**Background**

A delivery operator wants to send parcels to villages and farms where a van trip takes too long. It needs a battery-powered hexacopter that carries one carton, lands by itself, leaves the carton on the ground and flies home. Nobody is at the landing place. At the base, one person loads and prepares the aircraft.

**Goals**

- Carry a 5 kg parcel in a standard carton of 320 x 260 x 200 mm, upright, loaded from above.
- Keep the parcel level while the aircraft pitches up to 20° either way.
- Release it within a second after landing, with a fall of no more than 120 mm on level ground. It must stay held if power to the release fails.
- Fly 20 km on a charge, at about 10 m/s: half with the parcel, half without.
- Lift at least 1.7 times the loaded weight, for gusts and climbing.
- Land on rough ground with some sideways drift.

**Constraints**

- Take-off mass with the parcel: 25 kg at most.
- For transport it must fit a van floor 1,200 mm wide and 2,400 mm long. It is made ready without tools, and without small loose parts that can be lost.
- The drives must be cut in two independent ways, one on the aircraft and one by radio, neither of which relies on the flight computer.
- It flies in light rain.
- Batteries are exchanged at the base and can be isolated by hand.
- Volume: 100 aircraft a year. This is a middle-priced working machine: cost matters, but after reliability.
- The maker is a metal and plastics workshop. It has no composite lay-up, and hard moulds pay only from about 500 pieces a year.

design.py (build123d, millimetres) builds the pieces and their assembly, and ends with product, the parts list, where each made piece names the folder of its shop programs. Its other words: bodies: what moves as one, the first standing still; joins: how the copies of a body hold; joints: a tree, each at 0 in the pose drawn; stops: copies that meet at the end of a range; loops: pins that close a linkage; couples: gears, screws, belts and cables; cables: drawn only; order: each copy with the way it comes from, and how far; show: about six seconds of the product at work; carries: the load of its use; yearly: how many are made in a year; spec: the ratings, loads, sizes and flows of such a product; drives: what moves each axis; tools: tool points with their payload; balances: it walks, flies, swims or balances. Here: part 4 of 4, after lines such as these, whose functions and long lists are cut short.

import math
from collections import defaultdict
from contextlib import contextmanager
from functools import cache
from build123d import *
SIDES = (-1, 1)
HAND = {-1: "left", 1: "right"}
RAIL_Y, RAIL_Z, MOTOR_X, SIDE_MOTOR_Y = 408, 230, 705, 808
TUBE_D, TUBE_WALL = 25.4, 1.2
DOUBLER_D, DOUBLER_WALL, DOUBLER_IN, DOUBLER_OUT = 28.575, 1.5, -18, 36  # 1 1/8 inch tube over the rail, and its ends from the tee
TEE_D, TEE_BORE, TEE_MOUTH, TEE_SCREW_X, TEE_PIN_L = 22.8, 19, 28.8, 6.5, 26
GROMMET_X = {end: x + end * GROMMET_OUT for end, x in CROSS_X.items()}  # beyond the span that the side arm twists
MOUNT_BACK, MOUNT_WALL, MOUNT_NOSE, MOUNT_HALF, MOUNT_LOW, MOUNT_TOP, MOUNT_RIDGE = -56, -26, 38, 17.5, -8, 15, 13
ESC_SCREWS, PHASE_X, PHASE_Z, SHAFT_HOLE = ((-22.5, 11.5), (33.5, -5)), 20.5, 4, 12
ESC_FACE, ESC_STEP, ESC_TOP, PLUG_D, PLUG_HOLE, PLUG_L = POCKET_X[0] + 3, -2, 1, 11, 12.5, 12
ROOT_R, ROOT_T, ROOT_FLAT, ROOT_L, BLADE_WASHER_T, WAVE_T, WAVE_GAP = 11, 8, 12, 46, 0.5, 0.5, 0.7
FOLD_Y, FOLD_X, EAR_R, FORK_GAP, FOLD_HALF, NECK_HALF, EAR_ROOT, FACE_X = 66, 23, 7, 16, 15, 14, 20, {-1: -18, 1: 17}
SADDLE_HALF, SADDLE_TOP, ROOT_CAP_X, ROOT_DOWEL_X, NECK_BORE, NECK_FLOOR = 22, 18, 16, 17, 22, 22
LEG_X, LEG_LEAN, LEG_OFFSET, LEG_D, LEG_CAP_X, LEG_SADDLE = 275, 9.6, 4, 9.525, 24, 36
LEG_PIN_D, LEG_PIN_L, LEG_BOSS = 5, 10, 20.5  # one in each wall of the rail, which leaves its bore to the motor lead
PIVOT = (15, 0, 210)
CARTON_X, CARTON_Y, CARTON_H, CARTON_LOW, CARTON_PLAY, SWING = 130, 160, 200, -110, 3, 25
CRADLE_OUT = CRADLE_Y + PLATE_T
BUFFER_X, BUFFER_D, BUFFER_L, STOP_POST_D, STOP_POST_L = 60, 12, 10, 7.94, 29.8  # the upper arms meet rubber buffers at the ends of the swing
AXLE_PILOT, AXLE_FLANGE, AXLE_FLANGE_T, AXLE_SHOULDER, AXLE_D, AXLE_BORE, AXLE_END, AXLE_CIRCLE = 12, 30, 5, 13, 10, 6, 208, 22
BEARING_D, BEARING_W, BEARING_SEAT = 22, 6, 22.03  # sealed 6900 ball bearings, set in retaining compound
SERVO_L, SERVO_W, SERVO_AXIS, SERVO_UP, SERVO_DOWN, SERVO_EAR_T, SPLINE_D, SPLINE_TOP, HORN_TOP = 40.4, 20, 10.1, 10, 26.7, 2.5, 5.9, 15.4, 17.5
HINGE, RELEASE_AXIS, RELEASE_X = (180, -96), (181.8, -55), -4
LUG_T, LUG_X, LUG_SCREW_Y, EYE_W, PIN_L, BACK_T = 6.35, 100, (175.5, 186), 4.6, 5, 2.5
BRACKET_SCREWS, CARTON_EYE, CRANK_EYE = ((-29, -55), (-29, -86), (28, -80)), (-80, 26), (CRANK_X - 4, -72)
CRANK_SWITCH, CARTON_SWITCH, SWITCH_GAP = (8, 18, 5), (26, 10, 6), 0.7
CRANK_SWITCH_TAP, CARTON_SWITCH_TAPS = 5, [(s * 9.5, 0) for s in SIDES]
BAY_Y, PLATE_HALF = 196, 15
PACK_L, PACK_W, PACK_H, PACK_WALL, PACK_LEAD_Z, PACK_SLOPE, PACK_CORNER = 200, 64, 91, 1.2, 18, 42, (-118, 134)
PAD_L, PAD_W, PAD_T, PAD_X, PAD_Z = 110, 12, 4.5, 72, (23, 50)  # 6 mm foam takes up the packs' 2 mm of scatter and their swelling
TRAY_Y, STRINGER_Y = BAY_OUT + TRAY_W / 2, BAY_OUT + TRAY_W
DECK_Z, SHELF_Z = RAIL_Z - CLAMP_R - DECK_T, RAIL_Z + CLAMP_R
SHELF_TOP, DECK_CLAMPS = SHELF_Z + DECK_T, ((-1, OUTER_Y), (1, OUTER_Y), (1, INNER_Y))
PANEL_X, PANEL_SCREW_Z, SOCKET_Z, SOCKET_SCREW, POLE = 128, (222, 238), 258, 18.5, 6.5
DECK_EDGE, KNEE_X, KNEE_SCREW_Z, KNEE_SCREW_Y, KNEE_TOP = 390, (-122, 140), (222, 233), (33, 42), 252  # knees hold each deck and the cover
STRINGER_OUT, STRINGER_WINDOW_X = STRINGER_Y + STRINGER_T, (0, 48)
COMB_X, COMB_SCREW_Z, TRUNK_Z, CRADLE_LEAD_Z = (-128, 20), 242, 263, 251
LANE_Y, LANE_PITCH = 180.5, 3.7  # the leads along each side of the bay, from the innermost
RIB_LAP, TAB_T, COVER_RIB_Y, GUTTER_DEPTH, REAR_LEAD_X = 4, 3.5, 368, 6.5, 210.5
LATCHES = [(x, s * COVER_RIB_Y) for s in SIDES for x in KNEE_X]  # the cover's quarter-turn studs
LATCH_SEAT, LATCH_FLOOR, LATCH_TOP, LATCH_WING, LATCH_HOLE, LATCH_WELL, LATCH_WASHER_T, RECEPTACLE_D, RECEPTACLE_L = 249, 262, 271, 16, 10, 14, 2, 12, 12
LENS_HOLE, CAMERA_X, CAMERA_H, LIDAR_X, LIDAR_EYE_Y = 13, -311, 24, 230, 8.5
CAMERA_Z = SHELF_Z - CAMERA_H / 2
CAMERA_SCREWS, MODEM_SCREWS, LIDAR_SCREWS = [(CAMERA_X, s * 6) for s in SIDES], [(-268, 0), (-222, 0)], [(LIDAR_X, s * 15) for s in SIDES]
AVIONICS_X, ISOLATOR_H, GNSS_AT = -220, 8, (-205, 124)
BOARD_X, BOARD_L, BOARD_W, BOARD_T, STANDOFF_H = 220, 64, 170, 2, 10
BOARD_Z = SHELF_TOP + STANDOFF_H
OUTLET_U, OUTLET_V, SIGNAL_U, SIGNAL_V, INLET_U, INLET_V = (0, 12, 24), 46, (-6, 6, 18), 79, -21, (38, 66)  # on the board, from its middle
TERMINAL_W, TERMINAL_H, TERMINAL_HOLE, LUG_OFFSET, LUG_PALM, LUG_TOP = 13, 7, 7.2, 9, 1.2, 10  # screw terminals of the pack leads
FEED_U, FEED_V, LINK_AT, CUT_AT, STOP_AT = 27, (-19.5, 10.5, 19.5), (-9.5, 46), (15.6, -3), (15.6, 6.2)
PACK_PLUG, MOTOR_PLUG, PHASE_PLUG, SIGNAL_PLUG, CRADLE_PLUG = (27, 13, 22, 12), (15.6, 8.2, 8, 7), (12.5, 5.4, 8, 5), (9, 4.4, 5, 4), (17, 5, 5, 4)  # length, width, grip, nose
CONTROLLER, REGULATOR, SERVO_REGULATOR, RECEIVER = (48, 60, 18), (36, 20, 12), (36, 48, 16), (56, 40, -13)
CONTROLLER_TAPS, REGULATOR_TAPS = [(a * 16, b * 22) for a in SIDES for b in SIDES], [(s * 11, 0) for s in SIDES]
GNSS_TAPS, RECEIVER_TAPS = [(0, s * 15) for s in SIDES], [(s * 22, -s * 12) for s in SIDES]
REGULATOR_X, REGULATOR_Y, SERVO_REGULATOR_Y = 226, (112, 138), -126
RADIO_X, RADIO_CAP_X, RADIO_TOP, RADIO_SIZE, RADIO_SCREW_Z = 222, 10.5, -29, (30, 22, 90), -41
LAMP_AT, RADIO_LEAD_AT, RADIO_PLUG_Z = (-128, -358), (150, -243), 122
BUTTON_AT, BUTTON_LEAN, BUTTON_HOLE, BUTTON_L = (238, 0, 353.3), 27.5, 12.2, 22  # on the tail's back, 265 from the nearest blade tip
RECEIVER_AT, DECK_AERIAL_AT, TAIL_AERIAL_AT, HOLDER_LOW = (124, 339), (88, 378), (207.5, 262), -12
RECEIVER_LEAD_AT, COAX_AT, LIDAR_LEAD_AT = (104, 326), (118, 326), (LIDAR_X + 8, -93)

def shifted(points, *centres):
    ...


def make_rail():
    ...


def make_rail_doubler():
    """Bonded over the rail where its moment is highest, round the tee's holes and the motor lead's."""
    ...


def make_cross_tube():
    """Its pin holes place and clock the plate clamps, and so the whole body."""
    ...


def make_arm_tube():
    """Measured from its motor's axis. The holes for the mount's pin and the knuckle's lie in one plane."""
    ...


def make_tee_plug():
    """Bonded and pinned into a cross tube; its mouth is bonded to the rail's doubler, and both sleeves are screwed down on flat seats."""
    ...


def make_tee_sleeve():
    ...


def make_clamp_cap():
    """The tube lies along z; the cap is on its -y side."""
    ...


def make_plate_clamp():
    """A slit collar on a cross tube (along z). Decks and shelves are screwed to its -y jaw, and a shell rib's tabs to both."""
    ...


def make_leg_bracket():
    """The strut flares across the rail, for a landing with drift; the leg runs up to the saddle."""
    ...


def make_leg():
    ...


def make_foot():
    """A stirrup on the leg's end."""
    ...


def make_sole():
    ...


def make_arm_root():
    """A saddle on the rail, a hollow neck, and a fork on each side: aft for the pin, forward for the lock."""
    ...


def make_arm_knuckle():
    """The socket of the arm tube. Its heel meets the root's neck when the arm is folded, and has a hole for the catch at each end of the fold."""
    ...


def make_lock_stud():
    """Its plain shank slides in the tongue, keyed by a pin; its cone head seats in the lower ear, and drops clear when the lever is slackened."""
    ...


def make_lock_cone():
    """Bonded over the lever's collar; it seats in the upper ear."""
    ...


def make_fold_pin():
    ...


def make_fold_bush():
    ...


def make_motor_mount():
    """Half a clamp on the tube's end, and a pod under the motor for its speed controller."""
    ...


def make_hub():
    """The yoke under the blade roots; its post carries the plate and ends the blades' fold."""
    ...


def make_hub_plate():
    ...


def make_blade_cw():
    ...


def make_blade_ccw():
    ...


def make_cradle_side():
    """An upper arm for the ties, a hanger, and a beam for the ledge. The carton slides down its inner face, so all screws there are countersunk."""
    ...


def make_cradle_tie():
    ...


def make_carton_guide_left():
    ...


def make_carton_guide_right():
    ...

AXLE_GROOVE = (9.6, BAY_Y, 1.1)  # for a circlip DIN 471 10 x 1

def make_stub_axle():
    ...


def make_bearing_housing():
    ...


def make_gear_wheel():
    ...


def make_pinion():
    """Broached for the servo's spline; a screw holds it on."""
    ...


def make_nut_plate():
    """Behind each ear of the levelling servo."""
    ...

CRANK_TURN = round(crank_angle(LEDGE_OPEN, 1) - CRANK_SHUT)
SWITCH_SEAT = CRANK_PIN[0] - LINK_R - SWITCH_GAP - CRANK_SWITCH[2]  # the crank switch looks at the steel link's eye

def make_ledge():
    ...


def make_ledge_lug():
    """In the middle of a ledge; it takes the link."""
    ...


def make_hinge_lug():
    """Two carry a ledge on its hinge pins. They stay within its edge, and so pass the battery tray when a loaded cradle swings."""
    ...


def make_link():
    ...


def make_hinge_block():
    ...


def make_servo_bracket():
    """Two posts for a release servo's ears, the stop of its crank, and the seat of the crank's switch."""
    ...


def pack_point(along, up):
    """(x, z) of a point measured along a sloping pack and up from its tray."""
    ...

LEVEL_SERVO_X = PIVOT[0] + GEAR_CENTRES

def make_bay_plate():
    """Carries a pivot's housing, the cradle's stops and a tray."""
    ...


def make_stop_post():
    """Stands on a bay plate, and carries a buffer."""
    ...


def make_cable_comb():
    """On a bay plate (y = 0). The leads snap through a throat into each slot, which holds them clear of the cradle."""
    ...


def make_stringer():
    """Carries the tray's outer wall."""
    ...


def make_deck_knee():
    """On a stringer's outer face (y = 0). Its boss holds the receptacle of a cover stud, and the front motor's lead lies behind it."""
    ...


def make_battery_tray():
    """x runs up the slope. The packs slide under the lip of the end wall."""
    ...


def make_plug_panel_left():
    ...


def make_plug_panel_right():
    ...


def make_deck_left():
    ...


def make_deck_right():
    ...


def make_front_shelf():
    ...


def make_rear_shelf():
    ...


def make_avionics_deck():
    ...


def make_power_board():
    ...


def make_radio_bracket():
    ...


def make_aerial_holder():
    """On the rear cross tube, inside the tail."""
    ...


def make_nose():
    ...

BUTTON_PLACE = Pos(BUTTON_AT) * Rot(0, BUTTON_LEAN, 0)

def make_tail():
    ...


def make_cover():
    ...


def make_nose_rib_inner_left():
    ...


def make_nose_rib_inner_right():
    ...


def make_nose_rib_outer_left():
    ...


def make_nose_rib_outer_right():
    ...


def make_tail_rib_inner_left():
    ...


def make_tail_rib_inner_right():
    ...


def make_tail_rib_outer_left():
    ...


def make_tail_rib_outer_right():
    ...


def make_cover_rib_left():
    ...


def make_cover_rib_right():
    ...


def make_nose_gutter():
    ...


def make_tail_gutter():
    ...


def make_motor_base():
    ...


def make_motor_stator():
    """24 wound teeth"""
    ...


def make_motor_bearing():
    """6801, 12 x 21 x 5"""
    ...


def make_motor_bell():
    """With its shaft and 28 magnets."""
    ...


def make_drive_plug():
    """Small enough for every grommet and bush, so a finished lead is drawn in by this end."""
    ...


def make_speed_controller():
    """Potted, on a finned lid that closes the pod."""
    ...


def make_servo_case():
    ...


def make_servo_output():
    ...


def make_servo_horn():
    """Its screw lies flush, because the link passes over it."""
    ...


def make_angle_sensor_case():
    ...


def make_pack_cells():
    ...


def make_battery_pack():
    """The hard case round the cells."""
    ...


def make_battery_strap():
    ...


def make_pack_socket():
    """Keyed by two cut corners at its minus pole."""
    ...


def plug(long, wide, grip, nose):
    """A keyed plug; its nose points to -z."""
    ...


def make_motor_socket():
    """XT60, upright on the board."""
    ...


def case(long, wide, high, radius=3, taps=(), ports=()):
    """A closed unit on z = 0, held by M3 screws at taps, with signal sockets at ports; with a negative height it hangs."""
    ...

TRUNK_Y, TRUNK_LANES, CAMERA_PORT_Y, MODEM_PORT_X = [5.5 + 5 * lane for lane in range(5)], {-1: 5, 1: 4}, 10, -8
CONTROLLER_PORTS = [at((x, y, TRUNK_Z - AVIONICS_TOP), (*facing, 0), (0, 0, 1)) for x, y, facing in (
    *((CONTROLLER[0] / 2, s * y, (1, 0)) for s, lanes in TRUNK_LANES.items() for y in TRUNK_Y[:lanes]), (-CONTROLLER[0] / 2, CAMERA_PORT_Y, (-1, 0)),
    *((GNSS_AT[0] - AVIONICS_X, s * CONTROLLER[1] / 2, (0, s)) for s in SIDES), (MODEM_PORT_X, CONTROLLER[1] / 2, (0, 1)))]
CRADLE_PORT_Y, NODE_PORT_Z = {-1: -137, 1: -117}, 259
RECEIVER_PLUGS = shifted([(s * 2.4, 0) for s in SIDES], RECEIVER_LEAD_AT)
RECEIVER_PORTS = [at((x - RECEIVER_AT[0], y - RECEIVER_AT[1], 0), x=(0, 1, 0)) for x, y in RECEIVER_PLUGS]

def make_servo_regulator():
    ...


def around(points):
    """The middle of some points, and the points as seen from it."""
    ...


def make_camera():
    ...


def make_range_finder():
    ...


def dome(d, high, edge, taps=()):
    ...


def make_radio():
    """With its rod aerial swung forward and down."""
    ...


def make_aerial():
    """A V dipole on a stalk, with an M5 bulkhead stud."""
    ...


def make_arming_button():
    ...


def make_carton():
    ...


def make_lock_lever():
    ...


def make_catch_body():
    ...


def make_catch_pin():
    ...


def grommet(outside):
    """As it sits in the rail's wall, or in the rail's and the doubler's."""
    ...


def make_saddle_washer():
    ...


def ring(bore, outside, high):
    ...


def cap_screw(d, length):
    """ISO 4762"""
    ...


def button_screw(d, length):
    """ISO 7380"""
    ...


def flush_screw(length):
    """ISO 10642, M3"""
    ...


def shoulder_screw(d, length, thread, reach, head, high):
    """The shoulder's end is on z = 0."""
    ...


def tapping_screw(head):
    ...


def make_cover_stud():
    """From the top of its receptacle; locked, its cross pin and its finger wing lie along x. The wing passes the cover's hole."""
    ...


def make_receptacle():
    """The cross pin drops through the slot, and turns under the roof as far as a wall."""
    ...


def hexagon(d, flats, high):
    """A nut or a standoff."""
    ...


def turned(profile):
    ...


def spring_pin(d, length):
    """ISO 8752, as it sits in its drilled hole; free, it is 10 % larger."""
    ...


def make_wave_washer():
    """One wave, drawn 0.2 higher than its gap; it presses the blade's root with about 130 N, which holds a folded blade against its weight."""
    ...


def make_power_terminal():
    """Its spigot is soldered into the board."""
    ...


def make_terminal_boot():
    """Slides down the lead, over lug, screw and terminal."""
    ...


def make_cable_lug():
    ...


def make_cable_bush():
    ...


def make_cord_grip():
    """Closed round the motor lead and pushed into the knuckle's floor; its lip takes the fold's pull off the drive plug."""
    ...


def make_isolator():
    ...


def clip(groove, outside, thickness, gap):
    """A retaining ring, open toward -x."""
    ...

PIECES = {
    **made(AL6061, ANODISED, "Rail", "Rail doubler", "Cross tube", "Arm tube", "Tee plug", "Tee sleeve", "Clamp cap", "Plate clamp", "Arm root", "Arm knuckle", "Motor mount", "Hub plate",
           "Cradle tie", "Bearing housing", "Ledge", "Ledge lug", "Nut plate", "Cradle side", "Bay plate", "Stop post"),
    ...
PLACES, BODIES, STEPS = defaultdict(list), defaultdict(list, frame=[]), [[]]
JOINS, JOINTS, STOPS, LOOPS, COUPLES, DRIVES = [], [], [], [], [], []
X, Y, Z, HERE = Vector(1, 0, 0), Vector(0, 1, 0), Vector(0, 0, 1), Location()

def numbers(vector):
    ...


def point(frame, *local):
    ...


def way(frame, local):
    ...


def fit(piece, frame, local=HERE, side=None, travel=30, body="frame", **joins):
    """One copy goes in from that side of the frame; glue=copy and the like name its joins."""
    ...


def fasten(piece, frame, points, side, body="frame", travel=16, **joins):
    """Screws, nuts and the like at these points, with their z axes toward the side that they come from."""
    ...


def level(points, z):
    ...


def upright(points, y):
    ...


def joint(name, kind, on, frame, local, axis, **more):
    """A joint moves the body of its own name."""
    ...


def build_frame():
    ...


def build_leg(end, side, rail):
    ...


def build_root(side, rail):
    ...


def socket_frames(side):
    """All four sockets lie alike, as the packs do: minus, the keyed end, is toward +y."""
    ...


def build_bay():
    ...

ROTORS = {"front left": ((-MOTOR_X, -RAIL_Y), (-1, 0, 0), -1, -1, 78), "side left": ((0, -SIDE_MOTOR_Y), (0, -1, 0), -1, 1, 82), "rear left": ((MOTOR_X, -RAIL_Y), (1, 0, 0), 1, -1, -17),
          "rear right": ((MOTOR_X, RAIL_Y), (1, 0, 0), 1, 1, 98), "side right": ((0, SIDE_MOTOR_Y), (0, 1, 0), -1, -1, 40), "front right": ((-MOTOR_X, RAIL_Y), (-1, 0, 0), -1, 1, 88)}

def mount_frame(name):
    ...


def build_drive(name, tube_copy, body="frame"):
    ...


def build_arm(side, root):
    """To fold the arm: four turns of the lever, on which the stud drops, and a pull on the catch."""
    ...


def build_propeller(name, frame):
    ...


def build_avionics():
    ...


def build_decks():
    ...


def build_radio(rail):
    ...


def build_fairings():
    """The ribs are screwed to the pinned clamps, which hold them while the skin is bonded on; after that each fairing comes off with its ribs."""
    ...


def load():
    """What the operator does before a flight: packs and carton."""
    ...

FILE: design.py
def build_cover():
    """The ribs are latched to the knees, which hold them while the skin is bonded on. A quarter turn of each stud, from above, frees the cover."""
    ribs, undone = [fit(f"Cover rib {HAND[side]}", HERE, HERE, Z, body="cover") for side in SIDES], {}
    fasten("Stud washer", HERE, level(LATCHES, LATCH_FLOOR), Z, "cover")
    for k, seat in enumerate(level(LATCHES, LATCH_SEAT), 1):
        name = f"cover latch {k}"
        pair, undone[name] = [fit("Cover stud", Pos(seat), HERE, Z, 40, name), f"Stud receptacle-{k}"], 90
        STEPS[-1][-1]["turn"] = {"at": list(seat), "axis": [0, 0, 1], "angle": 90}
        joint(name, "hinge", "cover", HERE, (*seat[:2], LATCH_FLOOR - 5), Z, range=[0, 90], holds_by=pair)  # the foam washer draws the cross pin into its detent
        STOPS.extend({"joint": name, "at": angle, "between": pair} for angle in (0, 90))
    cover = fit("Cover", HERE, HERE, Z, 150, "cover")
    JOINS.extend([rib, cover, "glue"] for rib in ribs)
    joint("cover", "slide", "frame", HERE, (*LATCHES[0], KNEE_TOP), Z, range=[0, 150], comes_out=True, after=undone, holds_by="hand")  # unlatched, it is lifted off and laid aside
    STOPS.append({"joint": "cover", "at": 0, "between": [ribs[0], "Deck knee-1"]})


DROP = PIVOT[2] + CARTON_LOW


def build():
    rails = build_frame()
    roots = {side: build_root(side, rails[side]) for side in SIDES}
    for end in SIDES:
        for side in SIDES:
            build_leg(end, side, rails[side])
    build_bay()
    hubs = {f"{end} {HAND[side]}": build_drive(f"{end} {HAND[side]}", rails[side]) for side in SIDES for end in ("front", "rear")}
    hubs |= {f"side {HAND[side]}": build_arm(side, roots[side]) for side in SIDES}
    build_avionics()
    build_decks()
    build_radio(rails[-1])
    build_fairings()
    for name, hub in hubs.items():
        build_propeller(name, hub)
    load()
    build_cover()


build()


# ---------------------------------------------------------------- cables

CABLES = []
BEND = 3.1  # radius, in diameters
MOTOR_CABLE, PACK_LEAD, PHASE_LEAD, FEED, SIGNAL, THIN = 8, 6.2, 3.5, 3.2, 3, 1.5
BOARD_TOP = BOARD_Z + BOARD_T
PLUG_TOP, REGULATOR_FACE, GRIP = BOARD_TOP + 23, REGULATOR_X - REGULATOR[0] / 2, SIGNAL_PLUG[2]


def laid(d, corners, side=1, body="frame"):
    """Points and directions of a cable that runs straight from corner to corner, and bends round each; side mirrors it."""
    corners = [Vector(x, side * y, z) for x, y, z in corners]
    ways = [(b - a).normalized() for a, b in zip(corners, corners[1:])]
    points = [(corners[0], ways[0])]
    for corner, a, b in zip(corners[1:], ways, ways[1:]):
        turn, inward, radius = math.acos(a.dot(b)), (b - a * a.dot(b)).normalized(), BEND * d
        start, steps = corner - a * (radius * math.tan(turn / 2)), math.ceil(turn / 0.55)
        for t in (turn * k / steps for k in range(steps + 1)):
            points.append((start + (a * math.sin(t) + inward * (1 - math.cos(t))) * radius, a * math.cos(t) + inward * math.sin(t)))
    return [[body, numbers(p), numbers(heading)] for p, heading in [*points, (corners[-1], ways[-1])]]


def cable(d, corners, side=1, body="frame", colour="black", then=()):
    CABLES.append({"d": d, "finish": f"{colour} rubber", "through": [*laid(d, corners, side, body), *then]})


def wire_motors(side):
    """From the board into the rail, and along its open bore to each controller. The side lead is gripped in the knuckle;
    it slides in the root's bush, and its free bend in the side bay gives the 38 mm that the fold takes."""
    (front, rear), window_x = GROMMET_X.values(), STRINGER_WINDOW_X[1]
    routes = {"side": [(204, 214, 270), (150, 214, RAIL_Z), (0, 214, RAIL_Z), (0, RAIL_Y + NECK_FLOOR, RAIL_Z)],
              "front": [(215, 224, 272), (150, 224, RAIL_Z), (window_x, 224, RAIL_Z), (window_x, 360, RAIL_Z), (5, 356, 242), (-130, 354.5, 242),
                        (-191.5, 353.5, 251.5), (front + 3, 378.5, RAIL_Z + 1), (front - 2, RAIL_Y + 6, RAIL_Z - 1), (-LEG_X, RAIL_Y, RAIL_Z), (-LEG_X - LEG_SADDLE, RAIL_Y, RAIL_Z)],
              "rear": [(226, 200, 280), (REAR_LEAD_X, 300, RAIL_Z), (REAR_LEAD_X, 380, RAIL_Z), (rear - 1, RAIL_Y + 8.5, RAIL_Z), (LEG_X, RAIL_Y, RAIL_Z), (LEG_X + LEG_SADDLE, RAIL_Y, RAIL_Z)]}
    for (end, route), u, signal in zip(routes.items(), OUTLET_U, SIGNAL_U):
        mount, x, body = mount_frame(f"{end} {HAND[side]}"), BOARD_X + u, f"{HAND[side]} arm fold" if end == "side" else "frame"
        stations = [RAIL_Y + FOLD_Y - 2 - SIDE_MOTOR_Y] * (end == "side") + [ESC_FACE - PLUG_L]
        cable(MOTOR_CABLE, [(x, OUTLET_V, PLUG_TOP), (x, OUTLET_V, 316), *route], side, then=[[body, point(mount, along, 0, 0), way(mount, X)] for along in stations])
        cable(THIN, [(x, OUTLET_V + 5.5, PLUG_TOP), (x, OUTLET_V + 5.5, PLUG_TOP + 5), (BOARD_X + signal, SIGNAL_V, PLUG_TOP + 5), (BOARD_X + signal, SIGNAL_V, BOARD_TOP)], side, colour="blue")
        for y, colour in ((-3.55, "red"), (0, "black"), (3.55, "yellow")):
            corners = upright([(ESC_STEP + PHASE_PLUG[2], PHASE_Z), (PHASE_X, PHASE_Z), (PHASE_X, MOUNT_TOP + 8)], y)
            cable(PHASE_LEAD, [point(mount, *p) for p in corners], body=body, colour=colour)


def wire_packs(side):
    """Two packs in series, and their leads to the board. Plus is the square end of every plug and socket, so these leads are not mirrored."""
    front, back, lug = PANEL_X - 6.5 - PACK_PLUG[2], PANEL_X + 14.5, BOARD_X + INLET_U - LUG_OFFSET
    first, second = sorted(socket_frames(side), key=lambda frame: frame.position.Y)
    plus, minus = (lambda frame: point(frame, -POLE, 0, 0)[1]), (lambda frame: point(frame, POLE, 0, 0)[1])
    for socket in (first, second):
        for y, colour in ((plus(socket), "red"), (minus(socket), "black")):
            out = [pack_point(along, PACK_LEAD_Z) for along in (PACK_L - PACK_WALL, PACK_L + 19)]
            cable(PACK_LEAD, upright([*out, (front - 20, SOCKET_Z), (front, SOCKET_Z)], y), colour=colour)
    cable(PACK_LEAD, level([(back, minus(first)), (back + 20, minus(first)), (back + 20, plus(second)), (back, plus(second))], SOCKET_Z))
    for y, z, v, colour in ((abs(plus(first)), 307, INLET_V[0], "red"), (abs(minus(second)), 298, INLET_V[1], "black")):
        x = 164 if y < TRAY_Y else 174
        cable(PACK_LEAD, [(back, y, SOCKET_Z), (x, y, SOCKET_Z), (x + 2, 190, z), *[(lug - 9, 100, z)] * (colour == "red"), (lug, v, z), (lug, v, BOARD_TOP + TERMINAL_H + LUG_TOP)], side, colour=colour)


def wire_regulators():
    x = BOARD_X + FEED_U
    for v, y, size, lane, z in zip(FEED_V, (SERVO_REGULATOR_Y, *REGULATOR_Y[::-1]), (SERVO_REGULATOR, REGULATOR, REGULATOR), (251, 255, 251), (278, 279, 273)):
        s = math.copysign(1, y)
        cable(FEED, [(x, v, BOARD_TOP), *level([(x, v), (lane, s * 35), (lane, s * 85), (REGULATOR_X + 10, y)], z), (REGULATOR_X + 10, y, SHELF_TOP + size[2])], colour="red")


def trunk(lane, x=None):
    """From the flight controller out to a side of the bay, and aft along it as far as x."""
    y, turn = LANE_Y + LANE_PITCH * lane, -152 - 4.5 * lane
    return level([(AVIONICS_X + CONTROLLER[0] / 2 + GRIP, TRUNK_Y[lane]), (turn, TRUNK_Y[lane]), (turn, y), *[(x, y)] * (x is not None)], TRUNK_Z)


def wire_avionics():
    link, cut, stop = shifted([LINK_AT, CUT_AT, STOP_AT], (BOARD_X, 0))
    (control, supply), (x, y), floor, edge = RECEIVER_PLUGS, COAX_AT, DECK_Z, CONTROLLER[1] / 2 + GRIP
    left = lambda place, z: (place[0], -place[1], z)
    for side in SIDES:
        cable(4, [*trunk(0, 168), (180, 120, 279), (link[0], 84, 279), (*link, 279), (*link, BOARD_TOP)], side, colour="grey")  # power board
        cable(SIGNAL, [(GNSS_AT[0], across, z) for across, z in ((edge, TRUNK_Z), (60, TRUNK_Z), (85, 253), (GNSS_AT[1] - 24, 253))], side)
    cable(SIGNAL, [*trunk(1, 173), (190, 95, 266), left(LIDAR_LEAD_AT, 266), left(LIDAR_LEAD_AT, 238), (LIDAR_X + 4, 20, 238)], -1)
    cable(SIGNAL, [*trunk(2, 178), (189, -SERVO_REGULATOR_Y, NODE_PORT_Z), (REGULATOR_FACE - GRIP, -SERVO_REGULATOR_Y, NODE_PORT_Z)], -1, colour="blue")
    cable(FEED, [*trunk(3, RADIO_LEAD_AT[0]), (RADIO_LEAD_AT[0], 222, 248), left(RADIO_LEAD_AT, 248), left(RADIO_LEAD_AT, 170), (RADIO_X, RAIL_Y - 45, RADIO_PLUG_Z),
                 (RADIO_X, RAIL_Y - RADIO_SIZE[1] / 2 - GRIP, RADIO_PLUG_Z)], -1)
    cable(SIGNAL, [*trunk(4), (-170, 320, 258), (LAMP_AT[0] - 16, 330, 258), (LAMP_AT[0] - 16, 372, 255), (LAMP_AT[0] - 16, 372, 230), left(LAMP_AT, 230), left(LAMP_AT, floor)], -1)
    for lane, regulator in enumerate(REGULATOR_Y, 1):
        cable(FEED, [*trunk(lane, 169 + 4 * lane), (190 + 2 * lane, regulator, 259), (REGULATOR_FACE, regulator, 255)], colour="red")
    cable(SIGNAL, [*trunk(3, 112), (112, 208, TRUNK_Z), (112, 222, 244), (*control, 244), (*control, floor + GRIP)])  # receiver
    cable(SIGNAL, [(*supply, floor + GRIP), (*supply, 236), (152, 290, 236), (155, 240, 244), (155, 222, 248), (155, 205, 274), (200, 110, 287), (206, 10, 287),
                   (*cut, 287), (*cut, BOARD_TOP)], colour="blue")  # the receiver's own supply, and the contact that feeds its cut-off transistors
    cable(SIGNAL, [point(BUTTON_PLACE, 0, 0, 0.9 - BUTTON_L), point(BUTTON_PLACE, 0, 0, -42), (275, 0, 304), (275, 30, 296), (*stop, 296), (*stop, BOARD_TOP)])  # with slack to unplug it
    cable(THIN, [(x - 1, y + 1, floor), (x - 1, y + 1, 251), (98, 346, 251), (92, 358, 226), (DECK_AERIAL_AT[0] + 1, DECK_AERIAL_AT[1] - 2.3, floor + 6.5)])
    cable(THIN, [(x + 1, y - 1, floor), (x + 1, y - 1, 228), (150, 296, 228), (180, 280, 249), (*TAIL_AERIAL_AT, 246), (*TAIL_AERIAL_AT, RAIL_Z + HOLDER_LOW + 8)])
    cable(SIGNAL, [(AVIONICS_X - CONTROLLER[0] / 2 - GRIP, CAMERA_PORT_Y, TRUNK_Z), (-262, CAMERA_PORT_Y, TRUNK_Z), (CAMERA_X + 6, 26, 258), (CAMERA_X + 6, 26, CAMERA_Z), (CAMERA_X + 6, 11, CAMERA_Z)])
    cable(FEED, [(AVIONICS_X + MODEM_PORT_X, across, z) for across, z in ((edge, TRUNK_Z), (62, TRUNK_Z), (62, 237), (26, 237))])  # modem


def wire_cradle(side):
    """The leads of servo and switches pass the pivot in a slack loop, and end at the servo regulator."""
    local = lambda x, y, z: (PIVOT[0] + side * x, y, PIVOT[2] + z)
    starts = [(THIN, [local(CRANK_EYE[0] - 4, SWITCH_SEAT + 3.2, CRANK_EYE[1]), local(CRANK_EYE[0] - 27, SWITCH_SEAT + 3.2, CRANK_EYE[1])]),
              (SIGNAL, [local(RELEASE_X + SERVO_DOWN - 4, RELEASE_AXIS[0], RELEASE_AXIS[1] + SERVO_AXIS)]),
              (THIN, [local(x, CRADLE_OUT + 1.5, z) for x, z in ((CARTON_EYE[0] + CARTON_SWITCH[0] / 2, CARTON_EYE[1]), (-21, CARTON_EYE[1]), (-21, -28))]
               + [local(-21, 187.8, -28)])]

    def home(lane):
        y, across = 182.6 + 2.6 * lane, side * CRADLE_PORT_Y[side] + 3.6 * (lane - 1.5)
        return level([(161 + 2 * lane, y), *([(187 + 2 * lane, across)] if side < 0 else [(177 + 2.6 * lane, 160), (177 + 2.6 * lane, across)]), (REGULATOR_FACE - GRIP, across)], CRADLE_LEAD_Z)

    for lane, (d, start) in enumerate(starts):
        y = home(lane)[0][1]
        cable(d, [*start, *[(start[-1][0], y, 176.5)] * (lane < 2), (-22, y, 176.5), (-28, y, 188)], side, "cradle", then=laid(d, [(COMB_X[1] - 8, y, CRADLE_LEAD_Z), *home(lane)], side))
    x, y = LEVEL_SERVO_X - SERVO_AXIS, BAY_Y + SERVO_DOWN - 4
    start = [(x, y, PIVOT[2]), (x - 11, y, PIVOT[2]), (x - 11, 205, 220)] if side < 0 else [(PIVOT[0], 205, PIVOT[2] + 13.5)]  # levelling servo, angle sensor
    cable(SIGNAL, [*start, (start[-1][0], 205, 238), (60, 204, 258), (90, 203, 258), (120, 192, 254), *home(3)], side)


for hand in SIDES:
    wire_motors(hand)
    wire_packs(hand)
    wire_cradle(hand)
wire_regulators()
wire_avionics()


def copies(piece, shape):
    return [place * shape for place in PLACES[piece]]


if __name__ == "__main__":
    assembly = Compound(children=[
        *copies("Rail", make_rail()),  # Rail
        *copies("Rail doubler", make_rail_doubler()),  # Rail doubler
        *copies("Cross tube", make_cross_tube()),  # Cross tube
        *copies("Arm tube", make_arm_tube()),  # Arm tube
        *copies("Tee plug", make_tee_plug()),  # Tee plug
        *copies("Tee sleeve", make_tee_sleeve()),  # Tee sleeve
        *copies("Clamp cap", make_clamp_cap()),  # Clamp cap
        *copies("Plate clamp", make_plate_clamp()),  # Plate clamp
        *copies("Arm root", make_arm_root()),  # Arm root
        *copies("Arm knuckle", make_arm_knuckle()),  # Arm knuckle
        *copies("Motor mount", make_motor_mount()),  # Motor mount
        *copies("Hub plate", make_hub_plate()),  # Hub plate
        *copies("Cradle tie", make_cradle_tie()),  # Cradle tie
        *copies("Bearing housing", make_bearing_housing()),  # Bearing housing
        *copies("Ledge", make_ledge()),  # Ledge
        *copies("Ledge lug", make_ledge_lug()),  # Ledge lug
        *copies("Hinge lug", make_hinge_lug()),  # Hinge lug
        *copies("Link", make_link()),  # Link
        *copies("Nut plate", make_nut_plate()),  # Nut plate
        *copies("Leg", make_leg()),  # Leg
        *copies("Hub", make_hub()),  # Hub
        *copies("Gear wheel", make_gear_wheel()),  # Gear wheel
        *copies("Battery tray", make_battery_tray()),  # Battery tray
        *copies("Fold pin", make_fold_pin()),  # Fold pin
        *copies("Lock stud", make_lock_stud()),  # Lock stud
        *copies("Lock cone", make_lock_cone()),  # Lock cone
        *copies("Stub axle", make_stub_axle()),  # Stub axle
        *copies("Pinion", make_pinion()),  # Pinion
        *copies("Fold bush", make_fold_bush()),  # Fold bush
        *copies("Blade CW", make_blade_cw()),  # Blade CW
        *copies("Blade CCW", make_blade_ccw()),  # Blade CCW
        *copies("Sole", make_sole()),  # Sole
        *copies("Cradle side", make_cradle_side()),  # Cradle side
        *copies("Bay plate", make_bay_plate()),  # Bay plate
        *copies("Stop post", make_stop_post()),  # Stop post
        *copies("Stringer", make_stringer()),  # Stringer
        *copies("Deck left", make_deck_left()),  # Deck left
        *copies("Deck right", make_deck_right()),  # Deck right
        *copies("Front shelf", make_front_shelf()),  # Front shelf
        *copies("Rear shelf", make_rear_shelf()),  # Rear shelf
        *copies("Avionics deck", make_avionics_deck()),  # Avionics deck
        *copies("Leg bracket", make_leg_bracket()),  # Leg bracket
        *copies("Foot", make_foot()),  # Foot
        *copies("Carton guide left", make_carton_guide_left()),  # Carton guide left
        *copies("Carton guide right", make_carton_guide_right()),  # Carton guide right
        *copies("Hinge block", make_hinge_block()),  # Hinge block
        *copies("Servo bracket", make_servo_bracket()),  # Servo bracket
        *copies("Plug panel left", make_plug_panel_left()),  # Plug panel left
        *copies("Plug panel right", make_plug_panel_right()),  # Plug panel right
        *copies("Radio bracket", make_radio_bracket()),  # Radio bracket
        *copies("Aerial holder", make_aerial_holder()),  # Aerial holder
        *copies("Cable comb", make_cable_comb()),  # Cable comb
        *copies("Deck knee", make_deck_knee()),  # Deck knee
        *copies("Nose rib inner left", make_nose_rib_inner_left()),  # Nose rib inner left
        *copies("Nose rib inner right", make_nose_rib_inner_right()),  # Nose rib inner right
        *copies("Nose rib outer left", make_nose_rib_outer_left()),  # Nose rib outer left
        *copies("Nose rib outer right", make_nose_rib_outer_right()),  # Nose rib outer right
        *copies("Tail rib inner left", make_tail_rib_inner_left()),  # Tail rib inner left
        *copies("Tail rib inner right", make_tail_rib_inner_right()),  # Tail rib inner right
        *copies("Tail rib outer left", make_tail_rib_outer_left()),  # Tail rib outer left
        *copies("Tail rib outer right", make_tail_rib_outer_right()),  # Tail rib outer right
        *copies("Cover rib left", make_cover_rib_left()),  # Cover rib left
        *copies("Cover rib right", make_cover_rib_right()),  # Cover rib right
        *copies("Nose gutter", make_nose_gutter()),  # Nose gutter
        *copies("Tail gutter", make_tail_gutter()),  # Tail gutter
        *copies("Nose", make_nose()),  # Nose
        *copies("Tail", make_tail()),  # Tail
        *copies("Cover", make_cover()),  # Cover
        *copies("Power board", make_power_board()),  # Power board
        *copies("Motor base", make_motor_base()),  # Motor base
        *copies("Motor stator", make_motor_stator()),  # Motor stator
        *copies("Motor bearing", make_motor_bearing()),  # Motor bearing
        *copies("Motor bell", make_motor_bell()),  # Motor bell
        *copies("Speed controller", make_speed_controller()),  # Speed controller
        *copies("Servo case", make_servo_case()),  # Servo case
        *copies("Servo output", make_servo_output()),  # Servo output
        *copies("Servo horn", make_servo_horn()),  # Servo horn
        *copies("Angle sensor case", make_angle_sensor_case()),  # Angle sensor case
        *copies("Angle sensor rotor", ring(AXLE_D + 0.05, 15, 8)),  # Angle sensor rotor
        *copies("Crank switch", case(*CRANK_SWITCH, 1, [(0, CRANK_SWITCH_TAP)])),  # Crank switch
        *copies("Carton switch", case(*CARTON_SWITCH, 1, CARTON_SWITCH_TAPS)),  # Carton switch
        *copies("Battery pack", make_battery_pack()),  # Battery pack
        *copies("Pack cells", make_pack_cells()),  # Pack cells
        *copies("Battery strap", make_battery_strap()),  # Battery strap
        *copies("Pack pad", case(PAD_L, PAD_W, PAD_T, 1)),  # Pack pad
        *copies("Pack socket", make_pack_socket()),  # Pack socket
        *copies("Pack plug", plug(*PACK_PLUG)),  # Pack plug
        *copies("Motor socket", make_motor_socket()),  # Motor socket
        *copies("Motor plug", plug(*MOTOR_PLUG)),  # Motor plug
        *copies("Drive plug", make_drive_plug()),  # Drive plug
        *copies("Phase plug", plug(*PHASE_PLUG)),  # Phase plug
        *copies("Signal plug", plug(*SIGNAL_PLUG)),  # Signal plug
        *copies("Cradle plug", plug(*CRADLE_PLUG)),  # Cradle plug
        *copies("Power terminal", make_power_terminal()),  # Power terminal
        *copies("Terminal boot", make_terminal_boot()),  # Terminal boot
        *copies("Cable lug", make_cable_lug()),  # Cable lug
        *copies("Flight controller", case(*CONTROLLER, 2, CONTROLLER_TAPS, CONTROLLER_PORTS)),  # Flight controller
        *copies("Satellite receiver", dome(48, 14, 5, GNSS_TAPS)),  # Satellite receiver
        *copies("Modem", case(58, 52, -17, 3, around(MODEM_SCREWS)[1])),  # Modem
        *copies("Camera", make_camera()),  # Camera
        *copies("Range finder", make_range_finder()),  # Range finder
        *copies("Avionics regulator", case(*REGULATOR, taps=REGULATOR_TAPS)),  # Avionics regulator
        *copies("Servo regulator", make_servo_regulator()),  # Servo regulator
        *copies("Radio", make_radio()),  # Radio
        *copies("Receiver", case(*RECEIVER, taps=RECEIVER_TAPS, ports=RECEIVER_PORTS)),  # Receiver
        *copies("Aerial", make_aerial()),  # Aerial
        *copies("Status lamp", dome(26, 14, 10)),  # Status lamp
        *copies("Arming button", make_arming_button()),  # Arming button
        *copies("Button nut", hexagon(12, 18, 6)),  # Button nut
        *copies("Button washer", ring(12, 17, 1)),  # Button washer
        *copies("Carton", make_carton()),  # Carton
        *copies("Lock lever", make_lock_lever()),  # Lock lever
        *copies("Catch body", make_catch_body()),  # Catch body
        *copies("Catch pin", make_catch_pin()),  # Catch pin
        *copies("Cover stud", make_cover_stud()),  # Cover stud
        *copies("Stud receptacle", make_receptacle()),  # Stud receptacle
        *copies("Stud washer", ring(8.5, 13.5, LATCH_WASHER_T + 0.1)),  # Stud washer
        *copies("Blade screw", shoulder_screw(6, 12, 5, 9.5, 10, 4.5)),  # Blade screw
        *copies("Pivot screw", shoulder_screw(4, PIN_L, 3, 4, 7, 3)),  # Pivot screw
        *copies("Blade washer", ring(6.2, 18, BLADE_WASHER_T)),  # Blade washer
        *copies("Wave washer", make_wave_washer()),  # Wave washer
        *copies("Saddle washer", make_saddle_washer()),  # Saddle washer
        *copies("Stop buffer", ring(8, BUFFER_D, BUFFER_L)),  # Stop buffer
        *copies("Grommet", grommet(TUBE_D)),  # Grommet
        *copies("Deep grommet", grommet(DOUBLER_D)),  # Deep grommet
        *copies("Cable bush", make_cable_bush()),  # Cable bush
        *copies("Cord grip", make_cord_grip()),  # Cord grip
        *copies("Pinion washer", ring(3.2, 9, 0.8)),  # Pinion washer
        *copies("Isolator", make_isolator()),  # Isolator
        *copies("Standoff", hexagon(3, 5.5, STANDOFF_H)),  # Standoff
        *copies("Circlip", clip(AXLE_GROOVE[0], 13.2, 1, 2.4)),  # Circlip
        *copies("E-clip", clip(5, 11, 0.7, 4.1)),  # E-clip
        *copies("Keeper clip", clip(3.2, 7, 0.6, 2.7)),  # Keeper clip
        *copies("Bearing inner ring", ring(AXLE_D, 13.8, BEARING_W)),  # Bearing inner ring
        *copies("Bearing outer ring", ring(13.9, BEARING_D, BEARING_W)),  # Bearing outer ring
        *copies("Clinch stud", turned([(0, 0), (3, 0), (3, 10), (0, 10)])),  # Clinch stud
        *copies("Tapping screw", tapping_screw([(2.9, 0), (5.5, 0), (5.5, 1.4), (3.6, 2.4)])),  # Tapping screw
        *copies("Flush tapping screw", tapping_screw([(2.9, -1.3), (5.5, 0)])),  # Flush tapping screw
        *copies("Lock nut M3", hexagon(3, 5.5, 4)),  # Lock nut M3
        *copies("Thin nut M5", hexagon(5, 8, 2.7)),  # Thin nut M5
        *copies("Spring pin 3x6", spring_pin(3, 6)),  # Spring pin 3x6
        *copies("Spring pin 4x10", spring_pin(4, 10)),  # Spring pin 4x10
        *copies("Spring pin 4x26", spring_pin(4, TEE_PIN_L)),  # Spring pin 4x26
        *copies("Spring pin 5x10", spring_pin(LEG_PIN_D, LEG_PIN_L)),  # Spring pin 5x10
        *copies("Insert M3x6", ring(3, 4, -6)),  # Insert M3x6
        *copies("Insert M5x8", ring(5, 6, -8)),  # Insert M5x8

        *copies("Cap screw M3x14", cap_screw(3, 14)),  # Cap screw M3x14
        *copies("Cap screw M3x25", cap_screw(3, 25)),  # Cap screw M3x25
        *copies("Cap screw M4x8", cap_screw(4, 8)),  # Cap screw M4x8
        *copies("Button screw M3x6", button_screw(3, 6)),  # Button screw M3x6
        *copies("Button screw M3x8", button_screw(3, 8)),  # Button screw M3x8
        *copies("Button screw M3x10", button_screw(3, 10)),  # Button screw M3x10
        *copies("Button screw M3x12", button_screw(3, 12)),  # Button screw M3x12
        *copies("Button screw M4x10", button_screw(4, 10)),  # Button screw M4x10
        *copies("Button screw M4x40", button_screw(4, 40)),  # Button screw M4x40
        *copies("Button screw M5x8", button_screw(5, 8)),  # Button screw M5x8
        *copies("Flush screw M3x6", flush_screw(6)),  # Flush screw M3x6
        *copies("Flush screw M3x8", flush_screw(8)),  # Flush screw M3x8
        *copies("Flush screw M3x10", flush_screw(10)),  # Flush screw M3x10
    ])

SPIN = [f"{name} rotor" for name in ROTORS]
OPEN = {f"{hand} release": CRANK_TURN for hand in HAND.values()}
product = {
    "name": "Parcel delivery hexacopter",
    "yearly": 100,
    "pieces": PIECES,  # machine screws go in with medium thread locker
    "bodies": dict(BODIES),
    "joins": JOINS,  # glue is epoxy on the frame and shell, retaining compound in round seats, and the backing of lamp and pads
    "joints": JOINTS,
    "stops": STOPS,
    "loops": LOOPS,
    "couples": COUPLES,
    "drives": DRIVES,  # a rotor lifts about 44 N in hover, at 2600 rpm and 1.6 N m, and 84 N at 3600 rpm and 3 N m
    "tools": [{"on": "Cradle side-1", "at": [PIVOT[0], 0, DROP + CARTON_H / 2], "payload_kg": 5}],
    "carries": [{"on": ["Ledge-1", "Ledge-2"], "newtons": 49}],
    "balances": True,
    # 44.4 V, 69 A in hover and 185 A peak: two strings of two packs, through 150 A plugs (the service isolators), 8 mm2 silicone leads and 180 A terminals
    # to a 150 A fuse and a current shunt each on the power board. The flight controller refuses to take off unless both strings give current.
    # Board to each speed controller: a 40 A fuse, two cut-off MOSFETs in series, and an XT60 to round plug lead of 2 x 2.5 mm2 for 31 A peak, with its own PWM pair in the same sheath.
    # Controller to motor: three phase leads of 2.5 mm2 for 34 A peak, in one plug. No brakes or encoders.
    # 5 V, 2 x 5 A: two regulators on fused feeds, each with its own lead to the flight controller, which supplies camera, modem, satellite receivers, range finder,
    # radio and lamp. A link cable to each side of the board carries three throttles, that string's current and the bus voltage.
    # 7.4 V, 12 A: the servo regulator, on a fused feed, drives the three servos (4 A each at stall) and reads the angle sensor, crank switches and carton switches.
    # Pack and phase leads are single wires; every other cable is a sheath with both poles and its signal cores.
    # Stop: the latching arming button feeds the gate of one MOSFET in each drive, and the receiver's relay contact that of the other. Either, or a broken lead, cuts all six drives.
    # The receiver has its own fused feed from the board, so the stop needs no flight controller; the pilot closes its contact only from outside the rotors.
    "cables": CABLES,
    "order": STEPS[0],
    "show": [{"move": {**dict.fromkeys(SPIN, 720), "cradle": 20}, "seconds": 1.2, "steady": True},
             {"move": {**dict.fromkeys(SPIN, 1800), "cradle": -20}, "seconds": 1.8, "steady": True},
             {"move": {**dict.fromkeys(SPIN, 2400), "cradle": 0}, "seconds": 1, "steady": True},
             {"move": {**dict.fromkeys(SPIN, 2880), **OPEN}, "seconds": 1, "steady": True},
             {"move": {**dict.fromkeys(SPIN, 3240), "drop": DROP}, "seconds": 0.8, "steady": True}],
    "spec": {"grams": 20000, "volts": 44.4, "watts": 2900},
}
